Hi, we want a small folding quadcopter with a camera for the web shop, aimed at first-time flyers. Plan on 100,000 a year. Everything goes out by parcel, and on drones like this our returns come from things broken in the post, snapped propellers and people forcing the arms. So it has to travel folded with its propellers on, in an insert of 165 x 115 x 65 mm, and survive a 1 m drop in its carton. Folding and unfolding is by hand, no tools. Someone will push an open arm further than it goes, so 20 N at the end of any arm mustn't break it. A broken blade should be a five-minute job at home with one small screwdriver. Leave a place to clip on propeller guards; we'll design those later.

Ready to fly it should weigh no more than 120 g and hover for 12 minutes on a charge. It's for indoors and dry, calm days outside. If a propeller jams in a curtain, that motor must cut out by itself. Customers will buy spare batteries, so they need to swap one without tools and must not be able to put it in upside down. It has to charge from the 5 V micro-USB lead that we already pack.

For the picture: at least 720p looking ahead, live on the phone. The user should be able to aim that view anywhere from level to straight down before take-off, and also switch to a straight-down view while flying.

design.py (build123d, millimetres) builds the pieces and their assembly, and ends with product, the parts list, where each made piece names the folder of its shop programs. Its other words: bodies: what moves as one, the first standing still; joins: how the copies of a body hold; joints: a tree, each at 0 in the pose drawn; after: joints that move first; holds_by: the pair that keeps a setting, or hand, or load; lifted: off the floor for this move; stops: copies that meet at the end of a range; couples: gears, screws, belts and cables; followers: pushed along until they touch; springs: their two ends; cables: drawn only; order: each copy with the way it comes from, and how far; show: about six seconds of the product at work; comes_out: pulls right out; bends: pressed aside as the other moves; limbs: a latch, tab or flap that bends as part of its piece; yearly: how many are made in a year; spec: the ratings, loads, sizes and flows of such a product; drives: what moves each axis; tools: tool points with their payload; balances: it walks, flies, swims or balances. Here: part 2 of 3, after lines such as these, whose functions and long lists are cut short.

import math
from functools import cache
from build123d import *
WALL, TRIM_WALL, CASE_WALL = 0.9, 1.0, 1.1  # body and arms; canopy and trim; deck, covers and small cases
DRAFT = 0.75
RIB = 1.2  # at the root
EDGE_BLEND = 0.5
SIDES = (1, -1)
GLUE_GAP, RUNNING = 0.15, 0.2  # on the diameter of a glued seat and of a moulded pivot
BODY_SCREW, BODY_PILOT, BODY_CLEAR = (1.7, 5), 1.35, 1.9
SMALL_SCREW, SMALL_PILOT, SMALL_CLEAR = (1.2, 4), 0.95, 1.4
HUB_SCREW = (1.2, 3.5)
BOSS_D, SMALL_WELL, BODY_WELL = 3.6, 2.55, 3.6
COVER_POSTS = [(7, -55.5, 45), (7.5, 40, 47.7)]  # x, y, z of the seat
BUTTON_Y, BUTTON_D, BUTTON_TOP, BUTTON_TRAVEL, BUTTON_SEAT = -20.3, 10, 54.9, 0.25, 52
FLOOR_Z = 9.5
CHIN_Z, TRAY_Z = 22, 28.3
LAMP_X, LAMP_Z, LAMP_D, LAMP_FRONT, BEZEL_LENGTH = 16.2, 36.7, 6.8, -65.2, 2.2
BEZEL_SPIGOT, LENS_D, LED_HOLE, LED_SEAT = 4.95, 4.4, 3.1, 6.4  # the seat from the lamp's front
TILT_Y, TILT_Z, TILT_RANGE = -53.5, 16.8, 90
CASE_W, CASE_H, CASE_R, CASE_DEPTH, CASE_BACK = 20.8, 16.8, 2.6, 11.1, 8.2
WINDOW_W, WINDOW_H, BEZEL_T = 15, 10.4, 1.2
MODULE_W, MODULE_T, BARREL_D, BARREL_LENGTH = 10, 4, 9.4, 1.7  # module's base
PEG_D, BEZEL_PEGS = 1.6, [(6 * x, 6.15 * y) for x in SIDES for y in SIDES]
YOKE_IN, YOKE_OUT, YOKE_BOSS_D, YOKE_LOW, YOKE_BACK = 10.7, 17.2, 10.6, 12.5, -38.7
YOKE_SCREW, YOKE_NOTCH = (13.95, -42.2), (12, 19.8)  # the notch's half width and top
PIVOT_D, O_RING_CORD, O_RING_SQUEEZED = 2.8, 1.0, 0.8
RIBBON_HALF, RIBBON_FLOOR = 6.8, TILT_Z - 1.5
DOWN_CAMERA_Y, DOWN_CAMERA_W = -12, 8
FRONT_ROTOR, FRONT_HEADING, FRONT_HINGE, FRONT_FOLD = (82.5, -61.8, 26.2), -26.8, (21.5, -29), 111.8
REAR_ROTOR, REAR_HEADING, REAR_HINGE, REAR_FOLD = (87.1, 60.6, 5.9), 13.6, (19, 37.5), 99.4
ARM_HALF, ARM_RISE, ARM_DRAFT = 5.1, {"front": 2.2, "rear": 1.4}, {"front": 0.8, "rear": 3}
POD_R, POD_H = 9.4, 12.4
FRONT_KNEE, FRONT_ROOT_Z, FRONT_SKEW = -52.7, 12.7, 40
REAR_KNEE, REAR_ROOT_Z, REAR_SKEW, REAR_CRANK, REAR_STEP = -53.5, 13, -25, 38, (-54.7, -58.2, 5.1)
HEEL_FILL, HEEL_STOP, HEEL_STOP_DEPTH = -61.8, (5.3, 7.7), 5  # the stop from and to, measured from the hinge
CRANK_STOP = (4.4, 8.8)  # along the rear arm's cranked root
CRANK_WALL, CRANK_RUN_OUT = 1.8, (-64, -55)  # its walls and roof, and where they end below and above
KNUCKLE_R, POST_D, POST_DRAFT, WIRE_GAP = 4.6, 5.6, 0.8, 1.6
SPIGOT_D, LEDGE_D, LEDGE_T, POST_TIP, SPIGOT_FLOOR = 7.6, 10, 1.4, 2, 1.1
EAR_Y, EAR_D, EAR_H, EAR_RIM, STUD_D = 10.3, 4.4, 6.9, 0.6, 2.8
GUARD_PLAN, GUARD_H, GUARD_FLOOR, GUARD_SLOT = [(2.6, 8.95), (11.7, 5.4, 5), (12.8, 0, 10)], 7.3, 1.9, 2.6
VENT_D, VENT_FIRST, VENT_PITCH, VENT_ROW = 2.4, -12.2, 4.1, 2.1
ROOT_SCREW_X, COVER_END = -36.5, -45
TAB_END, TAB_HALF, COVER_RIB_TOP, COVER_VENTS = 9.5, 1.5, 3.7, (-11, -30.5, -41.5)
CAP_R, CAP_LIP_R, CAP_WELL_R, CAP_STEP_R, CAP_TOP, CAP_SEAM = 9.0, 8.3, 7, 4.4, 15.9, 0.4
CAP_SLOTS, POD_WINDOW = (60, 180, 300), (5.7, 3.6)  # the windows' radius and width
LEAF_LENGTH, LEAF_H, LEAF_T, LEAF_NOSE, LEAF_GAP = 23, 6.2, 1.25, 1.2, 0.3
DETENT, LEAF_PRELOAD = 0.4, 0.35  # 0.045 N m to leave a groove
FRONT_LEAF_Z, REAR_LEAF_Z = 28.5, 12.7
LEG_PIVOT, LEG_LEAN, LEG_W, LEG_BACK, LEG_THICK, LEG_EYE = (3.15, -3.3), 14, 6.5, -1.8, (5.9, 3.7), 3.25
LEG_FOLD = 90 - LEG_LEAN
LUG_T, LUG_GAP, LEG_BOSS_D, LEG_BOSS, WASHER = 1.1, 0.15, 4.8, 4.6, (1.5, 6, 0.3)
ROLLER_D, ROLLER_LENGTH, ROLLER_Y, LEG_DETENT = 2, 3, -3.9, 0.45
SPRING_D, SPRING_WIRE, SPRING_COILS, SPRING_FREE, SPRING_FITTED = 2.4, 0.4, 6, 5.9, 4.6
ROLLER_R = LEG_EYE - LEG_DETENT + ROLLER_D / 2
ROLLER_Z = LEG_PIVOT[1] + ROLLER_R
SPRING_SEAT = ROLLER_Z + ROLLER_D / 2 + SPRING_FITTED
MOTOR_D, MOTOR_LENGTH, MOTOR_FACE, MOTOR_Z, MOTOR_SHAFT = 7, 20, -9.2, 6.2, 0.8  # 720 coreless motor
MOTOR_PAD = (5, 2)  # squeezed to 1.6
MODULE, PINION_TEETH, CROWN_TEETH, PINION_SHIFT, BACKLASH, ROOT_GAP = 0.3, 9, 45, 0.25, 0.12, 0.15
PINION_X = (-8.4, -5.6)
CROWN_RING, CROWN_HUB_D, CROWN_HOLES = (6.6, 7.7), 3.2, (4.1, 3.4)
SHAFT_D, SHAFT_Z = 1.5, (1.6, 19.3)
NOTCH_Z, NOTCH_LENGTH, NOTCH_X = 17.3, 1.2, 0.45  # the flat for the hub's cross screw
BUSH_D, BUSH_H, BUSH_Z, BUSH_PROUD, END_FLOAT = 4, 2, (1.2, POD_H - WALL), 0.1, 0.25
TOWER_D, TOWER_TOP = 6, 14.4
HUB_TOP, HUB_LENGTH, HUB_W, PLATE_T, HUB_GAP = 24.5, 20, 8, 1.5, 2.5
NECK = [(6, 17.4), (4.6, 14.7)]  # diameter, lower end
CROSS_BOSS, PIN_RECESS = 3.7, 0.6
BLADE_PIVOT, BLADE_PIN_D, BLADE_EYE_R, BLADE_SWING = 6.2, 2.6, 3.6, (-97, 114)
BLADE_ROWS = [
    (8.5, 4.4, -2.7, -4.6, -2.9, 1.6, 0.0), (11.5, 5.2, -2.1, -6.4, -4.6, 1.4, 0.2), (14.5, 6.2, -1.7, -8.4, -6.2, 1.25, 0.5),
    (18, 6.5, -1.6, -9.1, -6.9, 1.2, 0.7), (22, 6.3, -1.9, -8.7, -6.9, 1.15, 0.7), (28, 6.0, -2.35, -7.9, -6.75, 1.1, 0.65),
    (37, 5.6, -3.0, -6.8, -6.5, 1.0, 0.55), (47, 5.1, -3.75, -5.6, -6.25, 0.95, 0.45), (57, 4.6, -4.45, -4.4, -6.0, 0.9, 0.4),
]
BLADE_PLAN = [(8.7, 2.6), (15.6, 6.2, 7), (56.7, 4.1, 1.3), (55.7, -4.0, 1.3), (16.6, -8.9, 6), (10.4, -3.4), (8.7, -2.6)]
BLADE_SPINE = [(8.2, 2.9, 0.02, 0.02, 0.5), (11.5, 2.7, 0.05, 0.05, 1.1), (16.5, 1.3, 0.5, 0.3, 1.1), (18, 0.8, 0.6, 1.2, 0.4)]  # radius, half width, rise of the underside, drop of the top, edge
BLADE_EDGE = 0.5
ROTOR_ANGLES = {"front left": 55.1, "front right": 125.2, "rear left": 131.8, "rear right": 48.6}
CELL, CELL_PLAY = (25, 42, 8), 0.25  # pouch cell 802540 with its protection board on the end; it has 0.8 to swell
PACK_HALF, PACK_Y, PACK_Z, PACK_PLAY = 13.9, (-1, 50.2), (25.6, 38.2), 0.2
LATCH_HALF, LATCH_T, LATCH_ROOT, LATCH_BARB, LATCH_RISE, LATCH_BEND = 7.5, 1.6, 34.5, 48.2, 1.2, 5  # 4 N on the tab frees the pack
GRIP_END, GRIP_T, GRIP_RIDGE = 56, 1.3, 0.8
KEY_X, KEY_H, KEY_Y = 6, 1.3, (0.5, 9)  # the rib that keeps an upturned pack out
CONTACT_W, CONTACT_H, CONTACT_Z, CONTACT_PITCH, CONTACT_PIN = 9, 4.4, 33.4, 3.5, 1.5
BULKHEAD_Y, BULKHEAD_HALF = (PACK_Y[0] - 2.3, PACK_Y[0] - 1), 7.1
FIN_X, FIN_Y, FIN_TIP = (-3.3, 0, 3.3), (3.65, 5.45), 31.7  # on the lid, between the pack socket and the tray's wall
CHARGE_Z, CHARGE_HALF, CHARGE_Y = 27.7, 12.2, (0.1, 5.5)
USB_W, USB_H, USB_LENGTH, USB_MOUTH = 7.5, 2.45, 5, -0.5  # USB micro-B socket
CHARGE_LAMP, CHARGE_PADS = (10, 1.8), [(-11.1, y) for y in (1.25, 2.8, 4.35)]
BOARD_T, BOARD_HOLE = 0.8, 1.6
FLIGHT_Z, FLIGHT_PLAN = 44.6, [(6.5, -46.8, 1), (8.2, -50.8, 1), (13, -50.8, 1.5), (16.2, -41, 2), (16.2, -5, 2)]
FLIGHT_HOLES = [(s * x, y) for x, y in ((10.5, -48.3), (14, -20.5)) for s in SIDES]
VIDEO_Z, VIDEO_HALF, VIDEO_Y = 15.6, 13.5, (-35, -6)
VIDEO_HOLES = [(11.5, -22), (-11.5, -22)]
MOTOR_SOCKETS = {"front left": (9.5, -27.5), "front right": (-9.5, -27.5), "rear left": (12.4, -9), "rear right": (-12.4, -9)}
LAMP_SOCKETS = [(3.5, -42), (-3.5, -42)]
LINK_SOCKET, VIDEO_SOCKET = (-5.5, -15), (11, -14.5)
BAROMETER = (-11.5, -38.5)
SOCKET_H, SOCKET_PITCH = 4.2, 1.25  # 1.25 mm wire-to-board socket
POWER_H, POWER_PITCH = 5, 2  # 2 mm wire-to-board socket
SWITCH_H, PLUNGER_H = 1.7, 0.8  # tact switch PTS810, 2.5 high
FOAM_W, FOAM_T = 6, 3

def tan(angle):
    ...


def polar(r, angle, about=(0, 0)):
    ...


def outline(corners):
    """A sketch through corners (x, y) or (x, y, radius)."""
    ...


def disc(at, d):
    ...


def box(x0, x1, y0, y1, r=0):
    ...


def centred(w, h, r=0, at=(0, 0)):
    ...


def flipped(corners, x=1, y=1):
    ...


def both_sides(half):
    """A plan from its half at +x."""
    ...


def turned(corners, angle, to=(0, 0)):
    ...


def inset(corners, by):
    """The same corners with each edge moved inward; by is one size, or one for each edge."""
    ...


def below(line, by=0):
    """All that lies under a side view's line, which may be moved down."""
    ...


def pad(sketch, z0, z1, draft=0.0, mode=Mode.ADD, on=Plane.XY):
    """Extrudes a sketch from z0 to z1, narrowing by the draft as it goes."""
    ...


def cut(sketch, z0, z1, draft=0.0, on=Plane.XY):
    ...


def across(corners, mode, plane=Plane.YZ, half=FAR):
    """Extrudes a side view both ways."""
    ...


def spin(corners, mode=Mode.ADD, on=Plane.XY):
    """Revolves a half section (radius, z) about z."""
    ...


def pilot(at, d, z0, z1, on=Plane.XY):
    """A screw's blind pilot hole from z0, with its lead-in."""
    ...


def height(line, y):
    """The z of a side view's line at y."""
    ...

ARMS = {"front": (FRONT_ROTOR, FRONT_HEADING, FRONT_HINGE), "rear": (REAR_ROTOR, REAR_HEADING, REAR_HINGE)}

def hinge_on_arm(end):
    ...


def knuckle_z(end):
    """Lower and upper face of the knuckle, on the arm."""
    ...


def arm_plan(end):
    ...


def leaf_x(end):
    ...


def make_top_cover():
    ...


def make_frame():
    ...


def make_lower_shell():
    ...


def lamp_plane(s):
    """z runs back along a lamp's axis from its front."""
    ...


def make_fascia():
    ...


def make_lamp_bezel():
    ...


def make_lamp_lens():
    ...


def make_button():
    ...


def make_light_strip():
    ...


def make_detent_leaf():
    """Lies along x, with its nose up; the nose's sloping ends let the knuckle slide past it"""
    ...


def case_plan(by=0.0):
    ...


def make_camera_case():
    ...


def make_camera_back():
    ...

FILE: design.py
def make_camera_bezel():
    with BuildPart() as bezel:
        pad(case_plan(), -CASE_DEPTH, -CASE_DEPTH - BEZEL_T, 3)
        cut(centred(WINDOW_W, WINDOW_H, 0.4), -CASE_DEPTH - BEZEL_T, -CASE_DEPTH)
        for at in BEZEL_PEGS:
            pad(disc(at, PEG_D), -CASE_DEPTH, CASE_WALL - CASE_DEPTH)
    return bezel.part


YOKE_FRONT = TILT_Y + CASE_H / 2 + 0.05


def yoke_plan():
    return both_sides([(YOKE_IN, YOKE_FRONT, 0.3), (YOKE_IN, -50), (YOKE_OUT, -50), (YOKE_OUT, YOKE_BACK, 2)])


def yoke_pocket(wall):
    return both_sides([(YOKE_IN + wall, YOKE_FRONT + wall, 1), (YOKE_IN + wall, -48.6 + wall), (YOKE_OUT - wall, -48.6 + wall), (YOKE_OUT - wall, YOKE_BACK - wall, 2 - wall)])


def yoke_notch():
    """Where the belly's front wall closes the bracket."""
    return centred(2 * YOKE_NOTCH[0], 4, at=(0, YOKE_BACK))


def pivot_plane(s):
    """z runs outward along the tilt axis."""
    return Plane((0, TILT_Y, TILT_Z), x_dir=(0, 1, 0), z_dir=(s, 0, 0))


CAP_SEAT, CAP_SPIGOT = YOKE_OUT - 1.2, YOKE_BOSS_D - 2 * CASE_WALL


def make_camera_bracket():
    with BuildPart() as yoke:
        for z in (YOKE_LOW, CHIN_Z):
            pad(yoke_plan(), TILT_Z, z, DRAFT)
        cut(yoke_pocket(CASE_WALL + 0.05), YOKE_LOW, CHIN_Z - CASE_WALL, 0.5)
        cut(yoke_notch(), YOKE_LOW, YOKE_NOTCH[1], 1)
        for s in SIDES:
            pad(disc((0, 0), YOKE_BOSS_D), YOKE_IN, CAP_SEAT, on=pivot_plane(s))
        for way in SIDES:
            cut(box(-YOKE_IN - 0.16, YOKE_IN + 0.16, -70, YOKE_FRONT - 0.5), TILT_Z + 6 * way, TILT_Z, 1)
        for s in SIDES:
            cut(disc((0, 0), YOKE_BOSS_D + 0.1), CAP_SEAT, YOKE_OUT + 1, on=pivot_plane(s))
            cut(disc((0, 0), CAP_SPIGOT), CAP_SEAT, CAP_SEAT - 2.4, on=pivot_plane(s))
            cut(disc((0, 0), CAP_SPIGOT - 0.2), CAP_SEAT, YOKE_IN + CASE_WALL + 0.1, 0.5, on=pivot_plane(s))
            cut(disc((0, 0), PIVOT_D + 2.5), YOKE_IN - 1, YOKE_IN + CASE_WALL + 0.1, on=pivot_plane(s))
            cut(disc((s * YOKE_SCREW[0], YOKE_SCREW[1]), SMALL_CLEAR), CHIN_Z - 2, CHIN_Z)
        cut(box(-RIBBON_HALF, RIBBON_HALF, -47, -42.6), CHIN_Z, RIBBON_FLOOR, 1)  # ribbon slot
    return yoke.part


def make_pivot_cap():
    r, spigot, shoulder = YOKE_BOSS_D / 2, (CAP_SPIGOT - GLUE_GAP) / 2, CASE_W / 2 + O_RING_SQUEEZED
    pin, tip = PIVOT_D / 2, CASE_W / 2 - 1.6
    with BuildPart() as cap:  # spigot, shoulder and pin
        spin([(0, YOKE_OUT), (r - 0.8, YOKE_OUT), (r, YOKE_OUT - 0.7), (r, CAP_SEAT), (spigot, CAP_SEAT), (spigot, CAP_SEAT - 2), (spigot - 0.25, CAP_SEAT - 2.3),
              (spigot - 1.05, CAP_SEAT - 2.3), (spigot - 1.1, CAP_SEAT), (pin + 0.8, CAP_SEAT), (pin + 0.75, shoulder), (pin, shoulder), (pin, tip + 0.3), (pin - 0.3, tip), (0, tip)])
    return cap.part


# ================================================================ battery
def pack_plan(by=0.0):
    return inset(both_sides([(PACK_HALF, PACK_Y[0], 1.2), (PACK_HALF, PACK_Y[1], 2.2)]), by)


LID_Z = PACK_Z[1] - CASE_WALL


CELL_Y = PACK_Y[1] - WALL - 0.1 - CELL_PLAY - CELL[1] / 2
USB_Z = CHARGE_Z + BOARD_T


def tray_notches():
    """Plan and floor of the notches for the pack socket, the USB socket under it, and the latch."""
    return [(centred(CONTACT_W + 0.2, 4, at=(0, PACK_Y[0])), CONTACT_Z - CONTACT_H / 2), (centred(USB_W + 0.5, 3, at=(0, PACK_Y[0])), USB_Z - 0.1),
            (centred(2 * LATCH_HALF + 1, 4, at=(0, PACK_Y[1])), PACK_Z[1] - LATCH_T - 1.7)]


def make_battery_tray():
    low = PACK_Z[0] + 0.02
    with BuildPart() as tray:
        pad(pack_plan(), LID_Z, PACK_Z[0], 0.5)
        cut(pack_plan(WALL), LID_Z, PACK_Z[0] + WALL, 0.5)
        for plan, floor in tray_notches():
            cut(plan, LID_Z, floor, 0.5)
        pad(centred(12, RIB - 0.1, at=(0, CHARGE_Y[1] + RIB / 2)), PACK_Z[0] + 0.5, LID_Z - 1, 0.5)  # wall between sockets and cell
        for s in SIDES:  # rests for the charge board
            pad(flipped(box(5, 5 + RIB, PACK_Y[0] + 0.5, CHARGE_Y[1] + 0.5), s), PACK_Z[0] + 0.5, CHARGE_Z)
        across([(PACK_Y[1] - 0.7, low), (GRIP_END - 1.6, low), (GRIP_END - 1.3, low - GRIP_RIDGE), (GRIP_END - 0.1, low - GRIP_RIDGE), (GRIP_END, low + GRIP_T), (PACK_Y[1] - 0.7, low + GRIP_T)],
               Mode.ADD, half=LATCH_HALF)  # thumb grip
    return tray.part


def make_battery_lid():
    top = PACK_Z[1]
    with BuildPart() as lid:
        pad(pack_plan(), LID_Z, top, 3)
        cut(box(-11, 11, PACK_Y[0] + 2.5, LATCH_ROOT - 8, 1), LID_Z, top - TRIM_WALL)  # thinner ahead of the latch's root
        for s in SIDES:
            for y in (8, 42):  # lips that locate it
                pad(centred(CASE_WALL, 5, at=(s * (PACK_HALF - WALL - CASE_WALL / 2 - 0.15), y)), LID_Z, LID_Z - 1.2)
            cut(flipped(box(LATCH_HALF, LATCH_HALF + 1, LATCH_ROOT, 60), s), LID_Z - 1, top + 1)
        pad(centred(CONTACT_W - 0.2, CASE_WALL, at=(0, PACK_Y[0] + 0.6)), LID_Z, CONTACT_Z + CONTACT_H / 2)
        with BuildPart():  # fins with a lead-in back the socket against the pins' push
            for x in FIN_X:
                pad(box(x - CASE_WALL / 2, x + CASE_WALL / 2, *FIN_Y), top - WALL, FIN_TIP, 0.5)
            across([(FIN_Y[0], FIN_TIP + 1.2), (FIN_Y[0], FIN_TIP - 0.1), (FIN_Y[0] + 0.7, FIN_TIP - 0.1)], Mode.SUBTRACT)
        pad(box(KEY_X - RIB / 2, KEY_X + RIB / 2, *KEY_Y, 0.5), top - 0.2, top + KEY_H, DRAFT)
        cut(disc(CHARGE_LAMP, 1.5), LID_Z, top)
        ridges = [corner for y in (GRIP_END, GRIP_END - 3) for corner in ((y, top), (y - 0.1, top + GRIP_RIDGE), (y - 1.1, top + GRIP_RIDGE), (y - 1.4, top))]
        across([(LATCH_ROOT - 5, LID_Z), (LATCH_ROOT - 2, top - LATCH_T), (GRIP_END, top - LATCH_T), *ridges, (LATCH_BARB, top),
                (LATCH_BARB, top + LATCH_RISE), (LATCH_BARB - 0.5, top + LATCH_RISE), (LATCH_BARB - 3.2, top), (LATCH_ROOT - 5, top)], Mode.ADD, half=LATCH_HALF)
    return lid.part


# ================================================================ boards
def make_flight_board():
    with BuildPart() as board:
        pad(both_sides(FLIGHT_PLAN), 0, BOARD_T)
        for at in FLIGHT_HOLES:
            cut(disc(at, BOARD_HOLE), 0, BOARD_T)
    return board.part


def make_video_board():
    with BuildPart() as board:
        pad(box(-VIDEO_HALF, VIDEO_HALF, *VIDEO_Y, 1.5), 0, BOARD_T)
        for at in VIDEO_HOLES:
            cut(disc(at, BOARD_HOLE), 0, BOARD_T)
    return board.part


def make_charge_board():
    with BuildPart() as board:
        pad(box(-CHARGE_HALF, CHARGE_HALF, *CHARGE_Y, 0.6), 0, BOARD_T)
    return board.part


def make_barometer_foam():
    """Open-celled. Its sticky side is on the top cover, and its dry side lies on the barometer; drawn without that dent"""
    with BuildPart() as foam:
        pad(centred(FOAM_W, FOAM_W, 1), 0, FOAM_T)
    return foam.part


# ================================================================ arms
def arm_top(end, x):
    return POD_H + (-POD_R - x) * tan(ARM_RISE[end])


def arm_underside(end):
    """The side view of the arm's lower edge; it steps up at the knuckle, where the leads pass."""
    x, (low, _) = hinge_on_arm(end)[0] + KNUCKLE_R + 1.2, knuckle_z(end)
    if end == "front":
        return [(-90, low), (x, low), (x + 0.8, 0), (30, 0)]
    return [(-90, low), (x, low), (x + 0.8, REAR_STEP[2]), (REAR_STEP[1], REAR_STEP[2], 2), (REAR_STEP[0], 0, 2), (30, 0)]


def beam(end, wall, top):
    """The arm's plan, up to a side view's line; the outside has blended shoulders."""
    with BuildPart() as part:
        pad(inset(arm_plan(end), wall), 0, 18, ARM_DRAFT[end])
        across(below([(x, z - wall) for x, z in top]), Mode.INTERSECT, Plane.XZ)
        if not wall:
            fillet(part.faces().sort_by(Axis.Z)[-1].edges(), EDGE_BLEND)
    return part.part


@cache
def arm_skin(end, wall=0.0):
    """Beam and pod; with a wall, the room in them."""
    knee, root, skew = (FRONT_KNEE, FRONT_ROOT_Z, FRONT_SKEW) if end == "front" else (REAR_KNEE, REAR_ROOT_Z, REAR_SKEW)
    ramp = Plane((knee + 0.4 * wall, 0, -wall), x_dir=(*polar(1, -skew), 0), z_dir=(*polar(1, -90 - skew), 0))
    with BuildPart() as skin:
        add(beam(end, wall, [(x, arm_top(end, x)) for x in (-90, 30)]))
        cut(box(-POD_R + 2, 30, -10, 10), 0, 20)
        across([(-40, -5), (-2.4, -5), (-2.4, root - 0.01), (2.4, 2 * arm_top(end, knee) - root), (2.4, 30), (-40, 30)], Mode.SUBTRACT, ramp, 40)
        with BuildPart():
            add(beam(end, wall, [(-90, root), (30, root)]))
            across(box(-2.4, 90, -5, 30), Mode.SUBTRACT, ramp, 40)
        pad(disc((0, 0), 2 * (POD_R - wall)), 0, POD_H - wall, DRAFT)
    return skin.part


def ear_plan(s, more=0.0):
    r = EAR_D / 2 + more
    return flipped([(-r, POD_R - 1.35), (r, POD_R - 1.35), (r, EAR_Y + r, r), (-r, EAR_Y + r, r)], y=s)


SADDLES = (VENT_FIRST - VENT_PITCH / 2, VENT_FIRST - 3.5 * VENT_PITCH)
MOTOR_PLANE = Plane((0, 0, MOTOR_Z), x_dir=(0, 1, 0), z_dir=(1, 0, 0))


def guard_plan():
    return [*flipped(GUARD_PLAN[:2], y=-1), *GUARD_PLAN[::-1]]

@cache
def arm(end):
    hinge, (low, top) = hinge_on_arm(end), knuckle_z(end)
    seat = BUSH_Z[1] + BUSH_H
    with BuildPart() as part:
        add(arm_skin(end))
        pad(guard_plan(), 0, GUARD_H, DRAFT)
        add(arm_skin(end, WALL), mode=Mode.SUBTRACT)
        with BuildPart(mode=Mode.SUBTRACT):  # socket for a propeller guard
            pad(inset(guard_plan(), CASE_WALL), GUARD_H, GUARD_FLOOR, DRAFT)
            pad(box(8.6, 14, -7, 7), 0, GUARD_H, mode=Mode.INTERSECT)
            cut(disc((0, 0), 2 * POD_R + 0.1), 0, GUARD_H + 1, DRAFT)
            cut(box(8, POD_R + 0.9, -GUARD_SLOT + 0.3, GUARD_SLOT - 0.3), 0, GUARD_H + 1, DRAFT)
        cut(box(POD_R + 1.2, 16, -GUARD_SLOT, GUARD_SLOT), GUARD_H, GUARD_FLOOR, DRAFT)
        cut(box(0, TAB_END + 0.2, -TAB_HALF - 0.15, TAB_HALF + 0.15), 0, CASE_WALL)  # seat for the cover's tab
        for s in SIDES:  # screw studs over the cover's ears
            with BuildPart():
                pad(flipped([(-STUD_D / 2, POD_R - 0.8), (STUD_D / 2, POD_R - 0.8), (STUD_D / 2, EAR_Y + STUD_D / 2, STUD_D / 2), (-STUD_D / 2, EAR_Y + STUD_D / 2, STUD_D / 2)], y=s), EAR_H, POD_H - 0.1, DRAFT)
            cut(flipped(centred(EAR_D + 0.3, 4, at=(0, POD_R)), y=s), 0, EAR_H, 0.5)
            pilot((0, s * EAR_Y), SMALL_PILOT, EAR_H, EAR_H + 3.8)
        pad(disc((ROOT_SCREW_X, 0), STUD_D), arm_top(end, ROOT_SCREW_X) - 0.5, EAR_H, DRAFT)
        pilot((ROOT_SCREW_X, 0), SMALL_PILOT, EAR_H, EAR_H + 4.4)
        pad(disc((0, 0), TOWER_D), POD_H - 0.5, TOWER_TOP)  # upper bush seat
        with BuildSketch(Plane.XY.offset(POD_H)):  # windows under the cap, between its slots
            for angle in CAP_SLOTS:
                SlotArc(Edge.make_circle(POD_WINDOW[0], start_angle=angle + 40, end_angle=angle + 80), POD_WINDOW[1])
        extrude(amount=-WALL, mode=Mode.SUBTRACT)
        pilot((0, 0), BUSH_D - 0.05, BUSH_Z[1], seat)
        cut(disc((0, 0), SHAFT_D + 0.5), seat, TOWER_TOP)
        for x in SADDLES:  # motor saddles and end stops
            pad(centred(WALL + 0.1, 2 * ARM_HALF - 1.4 - 10 * tan(ARM_DRAFT[end]), at=(x, 0)), arm_top(end, x) - 0.5, MOTOR_Z, 0.5)
        cut(disc((0, -0.05), MOTOR_D + 0.1), MOTOR_FACE - MOTOR_LENGTH, MOTOR_FACE, on=MOTOR_PLANE)
        for x in (MOTOR_FACE + 0.7, MOTOR_FACE - MOTOR_LENGTH - 0.7):
            pad(centred(WALL + 0.1, 2 * ARM_HALF - 1.4 - 10 * tan(ARM_DRAFT[end]), at=(x, 0)), arm_top(end, x) - 0.5, MOTOR_Z + 2.6, 0.5)
        with BuildPart():  # a solid heel, or a rib, behind the face that meets the stop
            if end == "front":
                rim = hinge[0] + KNUCKLE_R + 0.3  # the fill runs out into both walls in gussets
                pad([(hinge[0], -ARM_HALF), (HEEL_FILL + 3.8, -ARM_HALF), (HEEL_FILL, -3.1), (rim, 0.7), (rim, 2.9), (HEEL_FILL + 2, ARM_HALF), (hinge[0], ARM_HALF)], top - 0.5, low, 0.5)
            else:
                pad(turned(centred(RIB + 0.2, 2 * KNUCKLE_R, at=(sum(CRANK_STOP) / 2 + 0.2, 0)), REAR_CRANK, hinge), top - 0.5, low, 0.5)
            add(arm_skin(end, WALL / 2), mode=Mode.INTERSECT)
        if end == "rear":  # the cranked root has thicker walls, and the stop's land stands upright on its leaning side
            with BuildPart():
                add(arm_skin(end, WALL / 2))
                across([(hinge[0], low), (CRANK_RUN_OUT[0], low), (CRANK_RUN_OUT[1], top - 0.3), (hinge[0], top - 0.3)], Mode.INTERSECT, Plane.XZ)
                cut(inset(arm_plan(end), CRANK_WALL + low * tan(ARM_DRAFT[end])), low, top - CRANK_WALL, ARM_DRAFT[end])
            side = KNUCKLE_R - 0.29 - low * tan(ARM_DRAFT[end])
            pad(turned(box(CRANK_STOP[0] - 2.5, CRANK_STOP[1] - 0.4, side - 0.7, side), REAR_CRANK, hinge), low, top - EDGE_BLEND, 0.5)
        for k in range(4):
            for s in SIDES:
                cut(disc((VENT_FIRST - k * VENT_PITCH, s * VENT_ROW), VENT_D), POD_H - 1.2, 16)
        pad(disc(hinge, 2 * KNUCKLE_R + 0.1), low, top, 0.5)  # knuckle with its two detent grooves
        with BuildPart():
            pad(disc(hinge, 2 * KNUCKLE_R + 0.8), top, low, 0.5)
            add(arm_skin(end, WALL / 2), mode=Mode.INTERSECT)
        cut(disc(hinge, POST_D + RUNNING + 2 * (top - low) * tan(POST_DRAFT)), top, low, POST_DRAFT)
        for angle in (0, FRONT_FOLD if end == "front" else -REAR_FOLD):
            cut(disc(polar(KNUCKLE_R - DETENT + LEAF_NOSE, 180 - ARMS[end][1] - angle, hinge), 2 * LEAF_NOSE + 0.15), top, low, 0.5)
        across(below(arm_underside(end)), Mode.SUBTRACT, Plane.XZ)
    return part.part


def other_hand(piece):
    with BuildPart() as part:
        mirror(piece, about=Plane.XZ)
    return part.part


def make_front_left_arm():
    return arm("front")


def make_front_right_arm():
    return other_hand(arm("front"))


def make_rear_left_arm():
    return arm("rear")


def make_rear_right_arm():
    return other_hand(arm("rear"))


LEG_PLANE = Plane((LEG_PIVOT[0], LEG_BACK, LEG_PIVOT[1]), x_dir=(1, 0, 0), z_dir=(0, -1, 0))
COVER_SCREWS = [(0, EAR_Y), (0, -EAR_Y), (ROOT_SCREW_X, 0)]


def roller_pocket(more=0.0):
    """Cuts the slot for the leg's roller and the bore for its spring."""
    at = (LEG_PIVOT[0], ROLLER_Y)
    cut(centred(ROLLER_D + GLUE_GAP + 2 * more, ROLLER_LENGTH + RUNNING + 2 * more, at=at), 0, ROLLER_Z + ROLLER_D / 2 + LEG_DETENT + 0.2 + more)
    cut(disc(at, SPRING_D + 0.25 + 2 * more), 0, SPRING_SEAT + more, 0.5)


@cache
def arm_cover(end):
    """Two ribs carry the motor pad's push to the three screws."""
    half, top = ARM_HALF - WALL - 0.2, BUSH_Z[0] + BUSH_H - BUSH_PROUD
    inner, outer, behind = half - 1.35, half - 0.2, ROOT_SCREW_X - 1.5
    with BuildPart() as cover:
        pad(disc((0, 0), 2 * (POD_R - WALL - 0.15)), 0, CASE_WALL)
        pad(box(COVER_END, 0, -half, half), 0, CASE_WALL)
        pad(box(0, TAB_END, -TAB_HALF, TAB_HALF), 0, CASE_WALL)
        for s in SIDES:
            pad(flipped([(behind, inner), (-8, inner), (-2, 1), (-1.7, 2), (-7.8, outer), (behind, outer)], y=s), WALL, COVER_RIB_TOP, 0.5)
        pad(centred(3, 2 * inner + 1, at=(ROOT_SCREW_X, 0)), WALL, COVER_RIB_TOP - 0.1, 0.5)
        pad(centred(CASE_WALL, 2 * POD_R - 2), WALL, top, 0.5)
        for s in SIDES:
            pad(ear_plan(s), 0, EAR_H, 0.5)
            with BuildPart():  # the ear's rim round its stud
                pad(ear_plan(s, -0.07), EAR_H - 0.1, EAR_H + EAR_RIM)
                cut(flipped(box(-3, 3, 0, POD_R + 0.1), y=s), 0, EAR_H + 1)
                cut(ear_plan(s, (STUD_D + RUNNING - EAR_D) / 2), EAR_H - 1, EAR_H + 1)
        pad(disc((ROOT_SCREW_X, 0), EAR_D + 0.1), 0, EAR_H, 0.5)
        for at in COVER_SCREWS:
            cut(disc(at, SMALL_WELL), 0, EAR_H - WALL, 0.5)
            cut(disc(at, SMALL_CLEAR), EAR_H - 2, EAR_H)
        pad(disc((0, 0), TOWER_D), WALL, top)
        if end == "front":  # a rib that takes the leg's load to the tab, and the tower for its detent
            pad(box(0, POD_R - WALL - 0.3, -CASE_WALL / 2, CASE_WALL / 2), WALL, top, 0.5)
            pad(box(0, LEG_PIVOT[0] + ROLLER_D / 2 + CASE_WALL, ROLLER_Y - ROLLER_LENGTH / 2 - CASE_WALL, 0, 0.4), WALL, top)
            pad(disc((LEG_PIVOT[0], ROLLER_Y), SPRING_D + 0.25 + 2 * WALL), WALL, SPRING_SEAT + WALL, 0.5)
            roller_pocket()
        pilot((0, 0), BUSH_D - 0.05, top, BUSH_Z[0])
        for x in SADDLES:
            pad(centred(CASE_WALL, 2 * inner + 1, at=(x, 0)), WALL, COVER_RIB_TOP - 0.1)
        cut(disc((0, 0), MOTOR_D + 0.1), MOTOR_FACE - MOTOR_LENGTH, MOTOR_FACE, on=MOTOR_PLANE)
        for x in COVER_VENTS:  # the air that enters over the motor leaves here
            cut(centred(3.8, 4.6, 1, (x, 0)), 0, CASE_WALL)
        if end == "front":  # lug for the leg
            r = (LEG_BOSS_D + RUNNING) / 2 + LUG_T
            pad([(-r - 0.1, 0.5 - LEG_PIVOT[1]), (-r, -r, r - 0.2), (r, -r, r - 0.2), (r + 0.1, 0.5 - LEG_PIVOT[1])], -LUG_GAP, 0.05 - LEG_BOSS, on=LEG_PLANE)
            cut(disc((0, 0), LEG_BOSS_D + RUNNING), 0, -LEG_BOSS, on=LEG_PLANE)
    return cover.part


def make_front_left_cover():
    return arm_cover("front")


def make_front_right_cover():
    return other_hand(arm_cover("front"))


def make_rear_cover():
    return arm_cover("rear")


def leg_plan():
    """Seen from the front, about the pivot: a round shoulder inboard, a heel outboard, a level sole."""
    top, sole = -LEG_PIVOT[1] - 0.03, -FRONT_ROTOR[2] - LEG_PIVOT[1]
    inner, outer = (w / math.cos(math.radians(LEG_LEAN)) for w in (-LEG_EYE, LEG_W - LEG_EYE))
    return [(inner + sole * tan(LEG_LEAN), sole, 0.5), (outer + sole * tan(LEG_LEAN), sole, 0.5), (outer + top * tan(LEG_LEAN), top, 0.4), (inner + top * tan(LEG_LEAN), top, LEG_EYE)]


@cache
def leg():
    """z runs forward from its flat back."""
    face = Plane((0, 0, 0), x_dir=(*polar(1, -LEG_LEAN), 0), z_dir=(*polar(1, -90 - LEG_LEAN), 0))
    slope = (LEG_THICK[1] - LEG_THICK[0]) / LEG_W
    front = lambda by: below([(x, LEG_THICK[0] + slope * (x + LEG_EYE) - by) for x in (-5, 7)])
    with BuildPart() as part:
        pad(leg_plan(), 0, 6, DRAFT)
        across(front(0), Mode.INTERSECT, face)
        fillet(part.faces().sort_by(Axis.Z)[-1].edges().sort_by(SortBy.LENGTH)[-2:], EDGE_BLEND - 0.2)
        with BuildPart(mode=Mode.SUBTRACT):  # cored from behind
            pad(inset(leg_plan(), CASE_WALL), 0, 6, DRAFT)
            across(front(CASE_WALL), Mode.INTERSECT, face)
            cut(box(-10, 10, -LEG_BOSS_D / 2 - 0.3, 10), 6, 0, 1)
        for angle in (90, 90 + LEG_FOLD):  # detent grooves, down and folded
            cut(disc(polar(ROLLER_R, angle), ROLLER_D + 0.07), 6, 0, 0.5)
        boss = LEG_BOSS_D / 2  # pivot
        spin([(0, 0), (boss, 0), (boss - 0.04, 0.3 - LEG_BOSS), (boss - 0.3, -LEG_BOSS), (0, -LEG_BOSS)])
        pilot((0, 0), SMALL_PILOT, -LEG_BOSS, 4.4 - LEG_BOSS)
    return part.part


def make_left_leg():
    return leg()


def make_right_leg():
    return other_hand(leg())


def make_leg_spring():
    """At its fitted length"""
    with BuildPart() as spring:
        pad(disc((0, 0), SPRING_D), 0, SPRING_FITTED)
        cut(disc((0, 0), SPRING_D - 2 * SPRING_WIRE), 0, SPRING_FITTED)
    return spring.part


def make_pod_cap():
    bore, floor = (TOWER_D + GLUE_GAP) / 2, CAP_TOP - TRIM_WALL
    with BuildPart() as cap:
        spin([(bore, floor + 0.2), (CAP_STEP_R - 0.1, floor + 0.2), (CAP_STEP_R, floor), (CAP_WELL_R - 0.1, floor), (CAP_WELL_R + 0.1, CAP_TOP), (CAP_LIP_R, CAP_TOP, 0.3), (CAP_LIP_R + 0.05, floor - 0.1), (CAP_R, POD_H + 1.2, 0.8), (CAP_R + 0.05, POD_H + CAP_SEAM),
              (CAP_R - 0.3, POD_H + CAP_SEAM), (CAP_R - 0.32, POD_H), (CAP_R - 1.2, POD_H), (CAP_R - 1.25, POD_H + 0.9), (CAP_WELL_R + 0.5, floor - TRIM_WALL), (bore + TRIM_WALL, floor - TRIM_WALL), (bore + TRIM_WALL, POD_H + 0.8), (bore + 0.25, POD_H + 0.8), (bore, POD_H + 1.1)])
        with BuildSketch(Plane.XY.offset(floor + 0.5)):  # slots for the look of an outrunner's bell
            for angle in CAP_SLOTS:
                SlotArc(Edge.make_circle(CAP_WELL_R - 0.9, start_angle=angle - 24, end_angle=angle + 24), 1.2)
        extrude(amount=-2, mode=Mode.SUBTRACT)
    return cap.part


# ================================================================ drive
PINION_R = MODULE * PINION_TEETH / 2
BASE_R = PINION_R * math.cos(math.radians(20))
TIP_R, ROOT_R = PINION_R + MODULE * (0.9 + PINION_SHIFT), PINION_R - MODULE * (1.2 - PINION_SHIFT)


def half_tooth(r):
    """Half the angle of a pinion tooth at that radius, in radians."""
    involute = lambda a: math.tan(a) - a
    at_pitch = (math.pi / 2 + 2 * PINION_SHIFT * tan(20)) / PINION_TEETH
    return at_pitch + involute(math.radians(20)) - involute(math.acos(min(BASE_R / r, 1)))


def make_pinion():
    """Along z, with a tooth toward +y."""
    flank = (BASE_R, (BASE_R + TIP_R) / 2 - 0.04, TIP_R)
    with BuildPart() as pinion:
        with BuildSketch(Plane.XY.offset(PINION_X[0])):
            with BuildLine():
                for k in range(PINION_TEETH):
                    middle = 360 * k / PINION_TEETH + 90
                    up, down = ([polar(r, middle + s * math.degrees(half_tooth(r))) for r in flank] for s in (-1, 1))
                    gap = math.degrees(half_tooth(BASE_R))
                    ThreePointArc(*up)
                    Line(up[-1], down[-1])
                    ThreePointArc(*down[::-1])
                    Polyline(down[0], polar(ROOT_R, middle + gap), polar(ROOT_R, middle + 360 / PINION_TEETH - gap), polar(BASE_R, middle + 360 / PINION_TEETH - gap))
            make_face()
            Circle(MOTOR_SHAFT / 2 - 0.01, mode=Mode.SUBTRACT)
        extrude(amount=PINION_X[1] - PINION_X[0])
    return pinion.part


# The crown wheel lies over the pinion with its teeth down, so that thrust and tooth force both hold it against the upper bush, as drawn.
# Its end float can only deepen the mesh; at rest it lies on the pinion.
CROWN_ROOT, CROWN_TIP = MOTOR_Z + TIP_R + ROOT_GAP, MOTOR_Z + ROOT_R + ROOT_GAP
CROWN_BACK, CROWN_Z = CROWN_ROOT + WALL, (BUSH_Z[0] + BUSH_H + END_FLOAT, BUSH_Z[1] - 0.02)


def crown_tooth(r):
    """A crown tooth's section at that radius: the rack that rolls with the pinion there."""
    rolling = r * PINION_TEETH / CROWN_TEETH
    slope = math.tan(math.acos(BASE_R / rolling))
    half = math.pi * r / CROWN_TEETH - rolling * half_tooth(rolling) - BACKLASH / 2
    wide = lambda z: max(half - (MOTOR_Z + rolling - z) * slope, 0.05)
    return Plane.YZ.offset(r) * outline([(s * wide(z), z) for s, z in ((-1, CROWN_ROOT + 0.05), (1, CROWN_ROOT + 0.05), (1, CROWN_TIP), (-1, CROWN_TIP))])


def make_crown_wheel():
    bore, hub, rim = SHAFT_D / 2 - 0.015, CROWN_HUB_D / 2, CROWN_RING[1] + 0.05
    with BuildPart() as wheel:
        spin([(bore, CROWN_Z[0]), (hub - 0.1, CROWN_Z[0]), (hub, CROWN_ROOT), (rim, CROWN_ROOT), (rim, CROWN_BACK), (hub, CROWN_BACK),
              (hub - 0.05, CROWN_Z[1]), (bore + 0.2, CROWN_Z[1]), (bore, CROWN_Z[1] - 0.3)])
        for k in range(5):
            cut(disc(polar(CROWN_HOLES[0], 72 * k), CROWN_HOLES[1]), CROWN_ROOT, CROWN_BACK)
        tooth = loft([crown_tooth(r) for r in (CROWN_RING[0], sum(CROWN_RING) / 2, CROWN_RING[1])], ruled=True, mode=Mode.PRIVATE)
        with PolarLocations(0, CROWN_TEETH):
            add(tooth)
    return wheel.part


def make_rotor_shaft():
    r, (z0, z1) = SHAFT_D / 2, SHAFT_Z
    with BuildPart() as shaft:
        spin([(0, z0), (r - 0.15, z0), (r, z0 + 0.25), (r, z1 - 0.25), (r - 0.15, z1), (0, z1)])
        cut(box(NOTCH_X, SHAFT_D, -SHAFT_D, SHAFT_D), NOTCH_Z - NOTCH_LENGTH / 2, NOTCH_Z + NOTCH_LENGTH / 2)
    return shaft.part


# ================================================================ propellers
HUB_LOW = HUB_TOP - PLATE_T - HUB_GAP
PLATE_LOW = HUB_TOP - PLATE_T
HUB_SCREW_Z = HUB_TOP - 1.1
HUB_JOINT = HUB_SCREW_Z - WALL
CROSS_PLANE = Plane((0, 0, NOTCH_Z), x_dir=(0, 1, 0), z_dir=(1, 0, 0))


def hub_plan():
    return centred(HUB_LENGTH, HUB_W, 3.3)


def make_hub():
    """Slips on the shaft; the cross screw's point stands in the shaft's notch, and takes torque and thrust."""
    (wide, step), (narrow, low), r = *NECK, BLADE_PIN_D / 2
    with BuildPart() as hub:
        pad(hub_plan(), HUB_LOW - PLATE_T, HUB_LOW)
        fillet(hub.edges().group_by(Axis.Z)[0], 0.4)
        spin([(0, low), (narrow / 2 - 0.05, low), (narrow / 2, step), (wide / 2 - 0.1, step), (wide / 2, HUB_LOW - 1), (2.3, HUB_LOW - 1), (2.3, HUB_JOINT), (0, HUB_JOINT)])
        pad(box(0, CROSS_BOSS, -STUD_D / 2, STUD_D / 2, 0.4), HUB_LOW - 1, NOTCH_Z - STUD_D / 2, DRAFT)
        pilot((0, 0), SHAFT_D + 0.06, low, SHAFT_Z[1])
        pilot((0, 0), SMALL_PILOT, HUB_JOINT, SHAFT_Z[1])
        cut(disc((0, 0), SMALL_PILOT), 0, CROSS_BOSS + 1, on=CROSS_PLANE)
        for s in SIDES:  # blade pins
            tip = PLATE_LOW + PIN_RECESS - 0.05
            spin([(0, HUB_LOW - 1), (r, HUB_LOW - 1), (r - 0.04, tip - 0.3), (r - 0.3, tip), (0, tip)], on=Plane((s * BLADE_PIVOT, 0, 0)))
    return hub.part


def make_hub_plate():
    with BuildPart() as plate:
        pad(hub_plan(), PLATE_LOW, HUB_TOP)
        fillet(plate.edges().group_by(Axis.Z)[-1], 0.4)
        pad(disc((0, 0), 4.8), PLATE_LOW, HUB_JOINT)
        for s in SIDES:  # recesses for the blade pins
            cut(disc((s * BLADE_PIVOT, 0), BLADE_PIN_D + 0.1), PLATE_LOW, PLATE_LOW + PIN_RECESS)
        cut(disc((0, 0), SMALL_WELL), HUB_TOP, HUB_SCREW_Z)
        cut(disc((0, 0), SMALL_CLEAR), HUB_JOINT, HUB_TOP)
    return plate.part


def blade_section(row):
    r, y0, z0, y1, z1, thick, camber = row
    at = lambda y, z: Vector(r, y, HUB_TOP + z)
    y, z, edge = (y0 + y1) / 2, (z0 + z1) / 2 + camber, BLADE_EDGE / 2
    return Face(Wire([Edge.make_three_point_arc(at(y0, z0 + edge), at(y, z + thick / 2), at(y1, z1 + edge)), Edge.make_line(at(y1, z1 + edge), at(y1, z1 - edge)),
                      Edge.make_three_point_arc(at(y1, z1 - edge), at(y, z - thick / 2 + 0.01), at(y0, z0 - edge)), Edge.make_line(at(y0, z0 - edge), at(y0, z0 + edge))]))


def blade_rows(steps=16):
    """Sections at even steps along the blade."""
    first, last = BLADE_ROWS[0][0], BLADE_ROWS[-1][0]
    radii = [first + (last - first) * k / steps for k in range(steps + 1)]
    return [(r, *(height([(row[0], row[i]) for row in BLADE_ROWS], r) for i in range(1, 7))) for r in radii]


@cache
def blade():
    """Along x from the rotor's axis, for a rotor that turns anticlockwise."""
    low, top = HUB_LOW + 0.15, HUB_LOW + HUB_GAP - 0.15
    with BuildPart() as part:
        loft([blade_section(row) for row in blade_rows()])
        pad(BLADE_PLAN, HUB_TOP - 10, HUB_TOP, mode=Mode.INTERSECT)
        pad([(BLADE_PIVOT - BLADE_EYE_R, -BLADE_EYE_R, BLADE_EYE_R - 0.2), (10.2, -BLADE_EYE_R + 0.4, 2), (10.2, BLADE_EYE_R - 0.4, 2), (BLADE_PIVOT - BLADE_EYE_R, BLADE_EYE_R, BLADE_EYE_R - 0.2)], low, top)
        loft([Plane.YZ.offset(r) * outline([(-half, low + rise), (half, low + rise), (half, top - drop, round_), (-half, top - drop, round_)]) for r, half, rise, drop, round_ in BLADE_SPINE], ruled=True)
        cut(disc((BLADE_PIVOT, 0), BLADE_PIN_D + RUNNING), low, top)
    return part.part


def make_blade_a():
    return blade()


def make_blade_b():
    return other_hand(blade())


# ================================================================ bought parts
def tapping_screw(d, length):
    head, high = round(1.9 * d, 1), 0.83 * d
    with BuildPart() as screw:
        spin([(0, -length), (0.15, -length), (d / 2, 0.8 * d - length), (d / 2, 0), (head / 2, 0), (head / 2, 0.58 * high), (0.35 * head, high), (0, high)])
        for w, h in ((0.35, d), (d, 0.35)):
            cut(centred(w, h), high, high / 2)
    return screw.part


def make_body_screw():
    return tapping_screw(*BODY_SCREW)


def make_small_screw():
    return tapping_screw(*SMALL_SCREW)


def make_hub_screw():
    return tapping_screw(*HUB_SCREW)


def make_leg_roller():
    with BuildPart() as roller:
        pad(disc((0, 0), ROLLER_D), 0, ROLLER_LENGTH)
    return roller.part


def make_usb_socket():
    """Its mouth faces -y."""
    with BuildPart() as usb:
        pad(centred(USB_W, USB_H, 0.5, (0, -USB_H / 2)), USB_MOUTH, USB_MOUTH + USB_LENGTH, on=PIN_PLANE)
        cut(centred(USB_W - 0.6, USB_H - 0.6, 0.2, (0, -USB_H / 2)), USB_MOUTH, USB_MOUTH + 3.5, on=PIN_PLANE)
        pad(centred(5, 0.6, at=(0, -USB_H / 2 - 0.3)), USB_MOUTH + 0.8, USB_MOUTH + 4, on=PIN_PLANE)
    return usb.part


def make_motor():
    """Along z, as it lies in the arm."""
    r, back, bore = MOTOR_D / 2, MOTOR_FACE - MOTOR_LENGTH, MOTOR_SHAFT / 2 + 0.02
    with BuildPart() as motor:
        spin([(0, back), (r, back, 0.2), (r, MOTOR_FACE, 0.4), (bore, MOTOR_FACE), (bore, MOTOR_FACE - 12), (0, MOTOR_FACE - 12)])
    return motor.part


def make_motor_rotor():
    with BuildPart() as rotor:
        pad(disc((0, 0), MOTOR_SHAFT), MOTOR_FACE - 11.95, PINION_X[1])
        for k in range(8):  # straight knurl
            pad(turned([(0.3, -0.1), (MOTOR_SHAFT / 2 + 0.035, 0), (0.3, 0.1)], 45 * k), PINION_X[0] + 0.3, PINION_X[1] - 0.5)
    return rotor.part


def make_motor_pad():
    with BuildPart() as bumper:
        d, high = MOTOR_PAD
        spin([(0, 0), (d / 2, 0), (d / 2 - 0.4, -high), (0, -high)])
    return bumper.part


def make_bush():
    with BuildPart() as bush:
        spin([(SHAFT_D / 2 + 0.015, 0), (BUSH_D / 2 - 0.15, 0), (BUSH_D / 2, 0.15), (BUSH_D / 2, BUSH_H - 0.15), (BUSH_D / 2 - 0.15, BUSH_H), (SHAFT_D / 2 + 0.015, BUSH_H)])
    return bush.part


def make_friction_ring():
    with BuildPart() as ring:
        Torus((PIVOT_D + O_RING_CORD) / 2, O_RING_CORD / 2)
    return ring.part


def make_washer():
    with BuildPart() as washer:
        pad(disc((0, 0), WASHER[1]), 0, WASHER[2])
        cut(disc((0, 0), WASHER[0]), 0, WASHER[2])
    return washer.part


def make_led():
    with BuildPart() as led:
        spin([(0, 0), (1.9, 0), (1.9, 1), (1.5, 1), (1.5, 5.2, 1.45), (0, 5.2)])
        for s in SIDES:
            pad(centred(0.5, 0.5, at=(s * 1.25, 0)), 0, -4)
    return led.part


def make_front_camera():
    face, r = CASE_WALL - CASE_DEPTH, BARREL_D / 2
    with BuildPart() as module:
        pad(centred(MODULE_W, MODULE_W, 0.5), face, face + MODULE_T)
        front = face - BARREL_LENGTH
        spin([(0, face), (r, face), (r, front), (r - 0.6, front), (r - 0.8, front + 0.3), (r - 1.5, front + 0.3), (r - 1.7, front + 0.6), (2.2, front + 0.6), (2.2, front + 1.2), (0, front + 1.2)])
    return module.part


def make_camera_lens():
    seat = CASE_WALL - CASE_DEPTH - BARREL_LENGTH + 1.2
    with BuildPart() as lens:
        spin([(0, seat), (2.2, seat), (2.2, seat - 0.5), (0.9, seat - 1, 2), (0, seat - 1)])
    return lens.part


def make_down_camera():
    with BuildPart() as module:
        pad(centred(DOWN_CAMERA_W, DOWN_CAMERA_W, 0.4), 0, 3.5)
        spin([(0, -0.6), (1.2, -0.6), (1.5, -0.9), (2.5, -0.9), (2.5, 0), (0, 0)])
    return module.part


def make_cell():
    with BuildPart() as cell:
        pad(centred(*CELL[:2], 1.2), 0, CELL[2])
        fillet(cell.edges().group_by(Axis.Z)[-1], 1)
    return cell.part


def contact_body(y0, y1, *flanges):
    """A two-way housing along y, with flanges that lie against a wall's slot."""
    pad(box(-CONTACT_W / 2, CONTACT_W / 2, y0, y1), -CONTACT_H / 2, CONTACT_H / 2)
    for flange in flanges:
        pad(box(-CONTACT_W / 2 - 1, CONTACT_W / 2 + 1, *flange), -CONTACT_H / 2, CONTACT_H / 2)


PIN_PLANE = Plane((0, 0, 0), x_dir=(1, 0, 0), z_dir=(0, 1, 0))


def make_pack_socket():
    with BuildPart() as socket:
        contact_body(PACK_Y[0] + 0.05, PACK_Y[0] + 4.55, (PACK_Y[0] + WALL + 0.12, PACK_Y[0] + 2.2))
        for s in SIDES:
            cut(disc((s * CONTACT_PITCH / 2, 0), CONTACT_PIN), PACK_Y[0], PACK_Y[0] + 4, on=PIN_PLANE)
    return socket.part


def make_contact_block():
    with BuildPart() as block:
        contact_body(BULKHEAD_Y[0] - 2, PACK_Y[0] - 0.1, (BULKHEAD_Y[0] - 1, BULKHEAD_Y[0]), (BULKHEAD_Y[1], PACK_Y[0] - 0.1))
        for s in SIDES:
            pad(disc((s * CONTACT_PITCH / 2, 0), CONTACT_PIN), BULKHEAD_Y[0], PACK_Y[0] + 3.6, on=PIN_PLANE)
    return block.part


def socket(ways, pitch=SOCKET_PITCH, high=SOCKET_H):
    w, deep = pitch * (ways - 1) + 3, pitch + 1.95
    with BuildPart() as part:
        pad(centred(w, deep), 0, high)
        cut(centred(w - 1, deep - 1), 1.2, high)
        cut(centred(1, 1, at=(0, deep / 2 - 0.4)), 1.2, high)
    return part.part


def plug(ways, pitch=SOCKET_PITCH, high=SOCKET_H):
    w, deep = pitch * (ways - 1) + 3, pitch + 1.95
    with BuildPart() as part:
        pad(centred(w - 0.97, deep - 0.97), 1.2, high)
        pad(centred(0.9, 1, at=(0, deep / 2 - 0.55)), 1.2, high)
        pad(centred(w, deep - 0.4), high, high + 1)
    return part.part


def make_switch():
    with BuildPart() as body:
        pad(centred(4.2, 3.2, 0.3), 0, SWITCH_H)
        cut(disc((0, 0), 2.05), SWITCH_H - 0.3, SWITCH_H)
        cut(disc((0, 0), 2.7), SWITCH_H - 0.6 - BUTTON_TRAVEL, SWITCH_H - 0.3)
    return body.part


def make_switch_plunger():
    with BuildPart() as plunger:
        pad(disc((0, 0), 2), SWITCH_H - 0.6, SWITCH_H + PLUNGER_H)
        pad(disc((0, 0), 2.6), SWITCH_H - 0.6, SWITCH_H - 0.3)
    return plunger.part


# ================================================================ places
CORNERS = [("front", 1), ("front", -1), ("rear", 1), ("rear", -1)]
NAMES = [f"{end} {'left' if s > 0 else 'right'}" for end, s in CORNERS]
UP, DOWN, FORE, AFT = [0, 0, 1], [0, 0, -1], [0, -1, 0], [0, 1, 0]
UNDER = Rot(180, 0, 0)


def arm_place(end, s):
    (x, y, z), heading, _ = ARMS[end]
    return Location((s * x, y, z), (0, 0, heading if s > 0 else 180 - heading))


def point(place, x, y, z):
    return [round(v, 3) for v in (place * Pos(x, y, z)).position]


def way(place, x, y, z):
    return [round(v, 5) for v in (place * Pos(x, y, z)).position - place.position]


PODS = [arm_place(*corner) for corner in CORNERS]
ROTORS = [Location(pod.position, (0, 0, ROTOR_ANGLES[name])) for pod, name in zip(PODS, NAMES)]
ANTICLOCKWISE, CLOCKWISE = (1, 2), (0, 3)
LEGS = [PODS[k] * Plane((LEG_PIVOT[0], s * LEG_BACK, LEG_PIVOT[1]), x_dir=(1, 0, 0), z_dir=(0, -s, 0)).location for k, s in enumerate(SIDES)]
HINGES = [(s * ARMS[end][2][0], ARMS[end][2][1], ARMS[end][0][2] + knuckle_z(end)[0]) for end, s in CORNERS]
LEAVES = [Plane((s * leaf_x(end), ARMS[end][2][1], (FRONT_LEAF_Z if end == "front" else REAR_LEAF_Z) + LEAF_H / 2), x_dir=(0, 1, 0), z_dir=(s, 0, 0)).location for end, s in CORNERS]
CAMERA = Plane((0, TILT_Y, TILT_Z), x_dir=(1, 0, 0), z_dir=(0, 1, 0)).location
LEDS = [Plane((s * LAMP_X, LAMP_FRONT + LED_SEAT + 1, LAMP_Z), x_dir=(0, 0, 1), z_dir=(0, -1, 0)).location for s in SIDES]
POWER, TWO_WAY = ([Pos(*at, FLIGHT_Z) * UNDER for at in places] for places in (MOTOR_SOCKETS.values(), LAMP_SOCKETS))
FOUR_WAY = [Pos(*LINK_SOCKET, FLIGHT_Z) * UNDER, Pos(*VIDEO_SOCKET, VIDEO_Z + BOARD_T) * Rot(0, 0, 90)]
RINGS = [pivot_plane(s).location * Pos(0, 0, (CASE_W + O_RING_SQUEEZED) / 2) for s in SIDES]
DETENTS = [PODS[k] * Pos(LEG_PIVOT[0], s * ROLLER_Y, ROLLER_Z) for k, s in enumerate(SIDES)]
SWITCH = Pos(0, BUTTON_Y, FLIGHT_Z + BOARD_T)
BODY_SCREWS = [Pos(x, y, z - 0.15 - POST_TIP - SPIGOT_FLOOR) * UNDER for x, y, z in HINGES]

SMALL_SCREWS = [
    *[pod * Pos(*at, EAR_H - WALL) * UNDER for pod in PODS for at in COVER_SCREWS],
    *[place * Pos(0, 0, -LEG_BOSS - WASHER[2]) * UNDER for place in LEGS],
    *[Pos(*at, FLIGHT_Z + BOARD_T) for at in FLIGHT_HOLES],
    *[Pos(*at, VIDEO_Z + BOARD_T) for at in VIDEO_HOLES],
    *[Pos(s * x, y, z - TRIM_WALL) * UNDER for x, y, z in COVER_POSTS for s in SIDES],
    *[Pos(s * YOKE_SCREW[0], YOKE_SCREW[1], CHIN_Z - CASE_WALL) * UNDER for s in SIDES],
]
HUB_SCREWS = [rotor * place for rotor in ROTORS for place in (CROSS_PLANE.location * Pos(0, 0, NOTCH_X + HUB_SCREW[1]), Pos(0, 0, HUB_SCREW_Z))]

if __name__ == "__main__":
    rear_cover, cap, leaf, motor, motor_rotor, pinion = make_rear_cover(), make_pod_cap(), make_detent_leaf(), make_motor(), make_motor_rotor(), make_pinion()
    wheel, shaft, bush, hub, plate, blade_a, blade_b = make_crown_wheel(), make_rotor_shaft(), make_bush(), make_hub(), make_hub_plate(), make_blade_a(), make_blade_b()
    bezel, lens, led, pivot, ring, body_screw, small_screw = make_lamp_bezel(), make_lamp_lens(), make_led(), make_pivot_cap(), make_friction_ring(), make_body_screw(), make_small_screw()
    socket_2, plug_2, socket_4, plug_4, bumper, washer = socket(2), plug(2), socket(4), plug(4), make_motor_pad(), make_washer()
    motor_socket, motor_plug, hub_screw, roller, spring = socket(2, POWER_PITCH, POWER_H), plug(2, POWER_PITCH, POWER_H), make_hub_screw(), make_leg_roller(), make_leg_spring()
    assembly = Compound(children=[
        Location() * make_frame(),  # Frame-1
        Location() * make_top_cover(),  # Top cover-1
        Location() * make_lower_shell(),  # Lower shell-1
        Location() * make_fascia(),  # Fascia-1
        Pos(0, BUTTON_Y) * make_button(),  # Button-1
        Location() * make_light_strip(),  # Light strip-1
        *[lamp_plane(s).location * bezel for s in SIDES],  # Lamp bezel
        *[lamp_plane(s).location * lens for s in SIDES],  # Lamp lens
        *[place * led for place in LEDS],  # LED
        *[place * leaf for place in LEAVES],  # Detent leaf
        PODS[0] * make_front_left_arm(),  # Front left arm-1
        PODS[1] * make_front_right_arm(),  # Front right arm-1
        PODS[2] * make_rear_left_arm(),  # Rear left arm-1
        PODS[3] * make_rear_right_arm(),  # Rear right arm-1
        PODS[0] * make_front_left_cover(),  # Front left cover-1
        PODS[1] * make_front_right_cover(),  # Front right cover-1
        *[pod * rear_cover for pod in PODS[2:]],  # Rear cover
        LEGS[0] * make_left_leg(),  # Left leg-1
        LEGS[1] * make_right_leg(),  # Right leg-1
        *[place * Pos(0, 0, -LEG_BOSS) * UNDER * washer for place in LEGS],  # Washer
        *[place * Rot(90, 0, 0) * Pos(0, 0, -ROLLER_LENGTH / 2) * roller for place in DETENTS],  # Leg roller
        *[place * Pos(0, 0, ROLLER_D / 2) * spring for place in DETENTS],  # Leg spring
        *[pod * cap for pod in PODS],  # Pod cap
        *[pod * MOTOR_PLANE.location * motor for pod in PODS],  # Motor
        *[pod * MOTOR_PLANE.location * motor_rotor for pod in PODS],  # Motor rotor
        *[pod * Pos(sum(SADDLES) / 2, 0, CASE_WALL) * UNDER * bumper for pod in PODS],  # Motor pad
        *[pod * MOTOR_PLANE.location * pinion for pod in PODS],  # Pinion
        *[pod * wheel for pod in PODS],  # Crown wheel
        *[rotor * shaft for rotor in ROTORS],  # Rotor shaft
        *[pod * Pos(0, 0, z) * bush for pod in PODS for z in BUSH_Z],  # Bush
        *[rotor * hub for rotor in ROTORS],  # Hub
        *[rotor * plate for rotor in ROTORS],  # Hub plate
        *[ROTORS[k] * Rot(0, 0, angle) * blade_a for k in ANTICLOCKWISE for angle in (0, 180)],  # Blade A
        *[ROTORS[k] * Rot(0, 0, angle) * blade_b for k in CLOCKWISE for angle in (0, 180)],  # Blade B
        Location() * make_camera_bracket(),  # Camera bracket-1
        *[pivot_plane(s).location * pivot for s in SIDES],  # Pivot cap
        *[place * ring for place in RINGS],  # Friction ring
        CAMERA * make_camera_case(),  # Camera case-1
        CAMERA * make_camera_back(),  # Camera back-1
        CAMERA * make_camera_bezel(),  # Camera bezel-1
        CAMERA * make_front_camera(),  # Front camera-1
        CAMERA * make_camera_lens(),  # Camera lens-1
        Pos(0, DOWN_CAMERA_Y, FLOOR_Z + WALL) * make_down_camera(),  # Down camera-1
        Pos(0, 0, FLIGHT_Z) * make_flight_board(),  # Flight board-1
        Pos(0, 0, VIDEO_Z) * make_video_board(),  # Video board-1
        Pos(*BAROMETER, FLIGHT_Z + BOARD_T) * make_barometer_foam(),  # Barometer foam-1
        SWITCH * make_switch(),  # Switch-1
        SWITCH * make_switch_plunger(),  # Switch plunger-1
        *[place * motor_socket for place in POWER],  # Motor socket
        *[place * motor_plug for place in POWER],  # Motor plug
        *[place * socket_2 for place in TWO_WAY],  # Two-way socket
        *[place * plug_2 for place in TWO_WAY],  # Two-way plug
        *[place * socket_4 for place in FOUR_WAY],  # Four-way socket
        *[place * plug_4 for place in FOUR_WAY],  # Four-way plug
        Pos(0, 0, CONTACT_Z) * make_contact_block(),  # Contact block-1
        Location() * make_battery_tray(),  # Battery tray-1
        Location() * make_battery_lid(),  # Battery lid-1
        Pos(0, CELL_Y, PACK_Z[0] + WALL) * make_cell(),  # Cell-1
        Pos(0, 0, CONTACT_Z) * make_pack_socket(),  # Pack socket-1
        Pos(0, 0, CHARGE_Z) * make_charge_board(),  # Charge board-1
        Pos(0, 0, USB_Z) * make_usb_socket(),  # USB socket-1
        *[place * body_screw for place in BODY_SCREWS],  # Body screw
        *[place * small_screw for place in SMALL_SCREWS],  # Small screw
        *[place * hub_screw for place in HUB_SCREWS],  # Hub screw
    ])


# ================================================================ the product
GREY, BLACK = "#48494b plastic", "#2b2b2c plastic"
RATIO = CROWN_TEETH / PINION_TEETH
ARM_COPIES = [f"{name.capitalize()} arm-1" for name in NAMES]
COVER_COPIES = ["Front left cover-1", "Front right cover-1", "Rear cover-1", "Rear cover-2"]
BLADE_COPIES = [("Blade B-1", "Blade B-2"), ("Blade A-1", "Blade A-2"), ("Blade A-3", "Blade A-4"), ("Blade B-3", "Blade B-4")]
LEG_COPIES, LEG_NAMES = ["Left leg-1", "Right leg-1"], ["left leg", "right leg"]
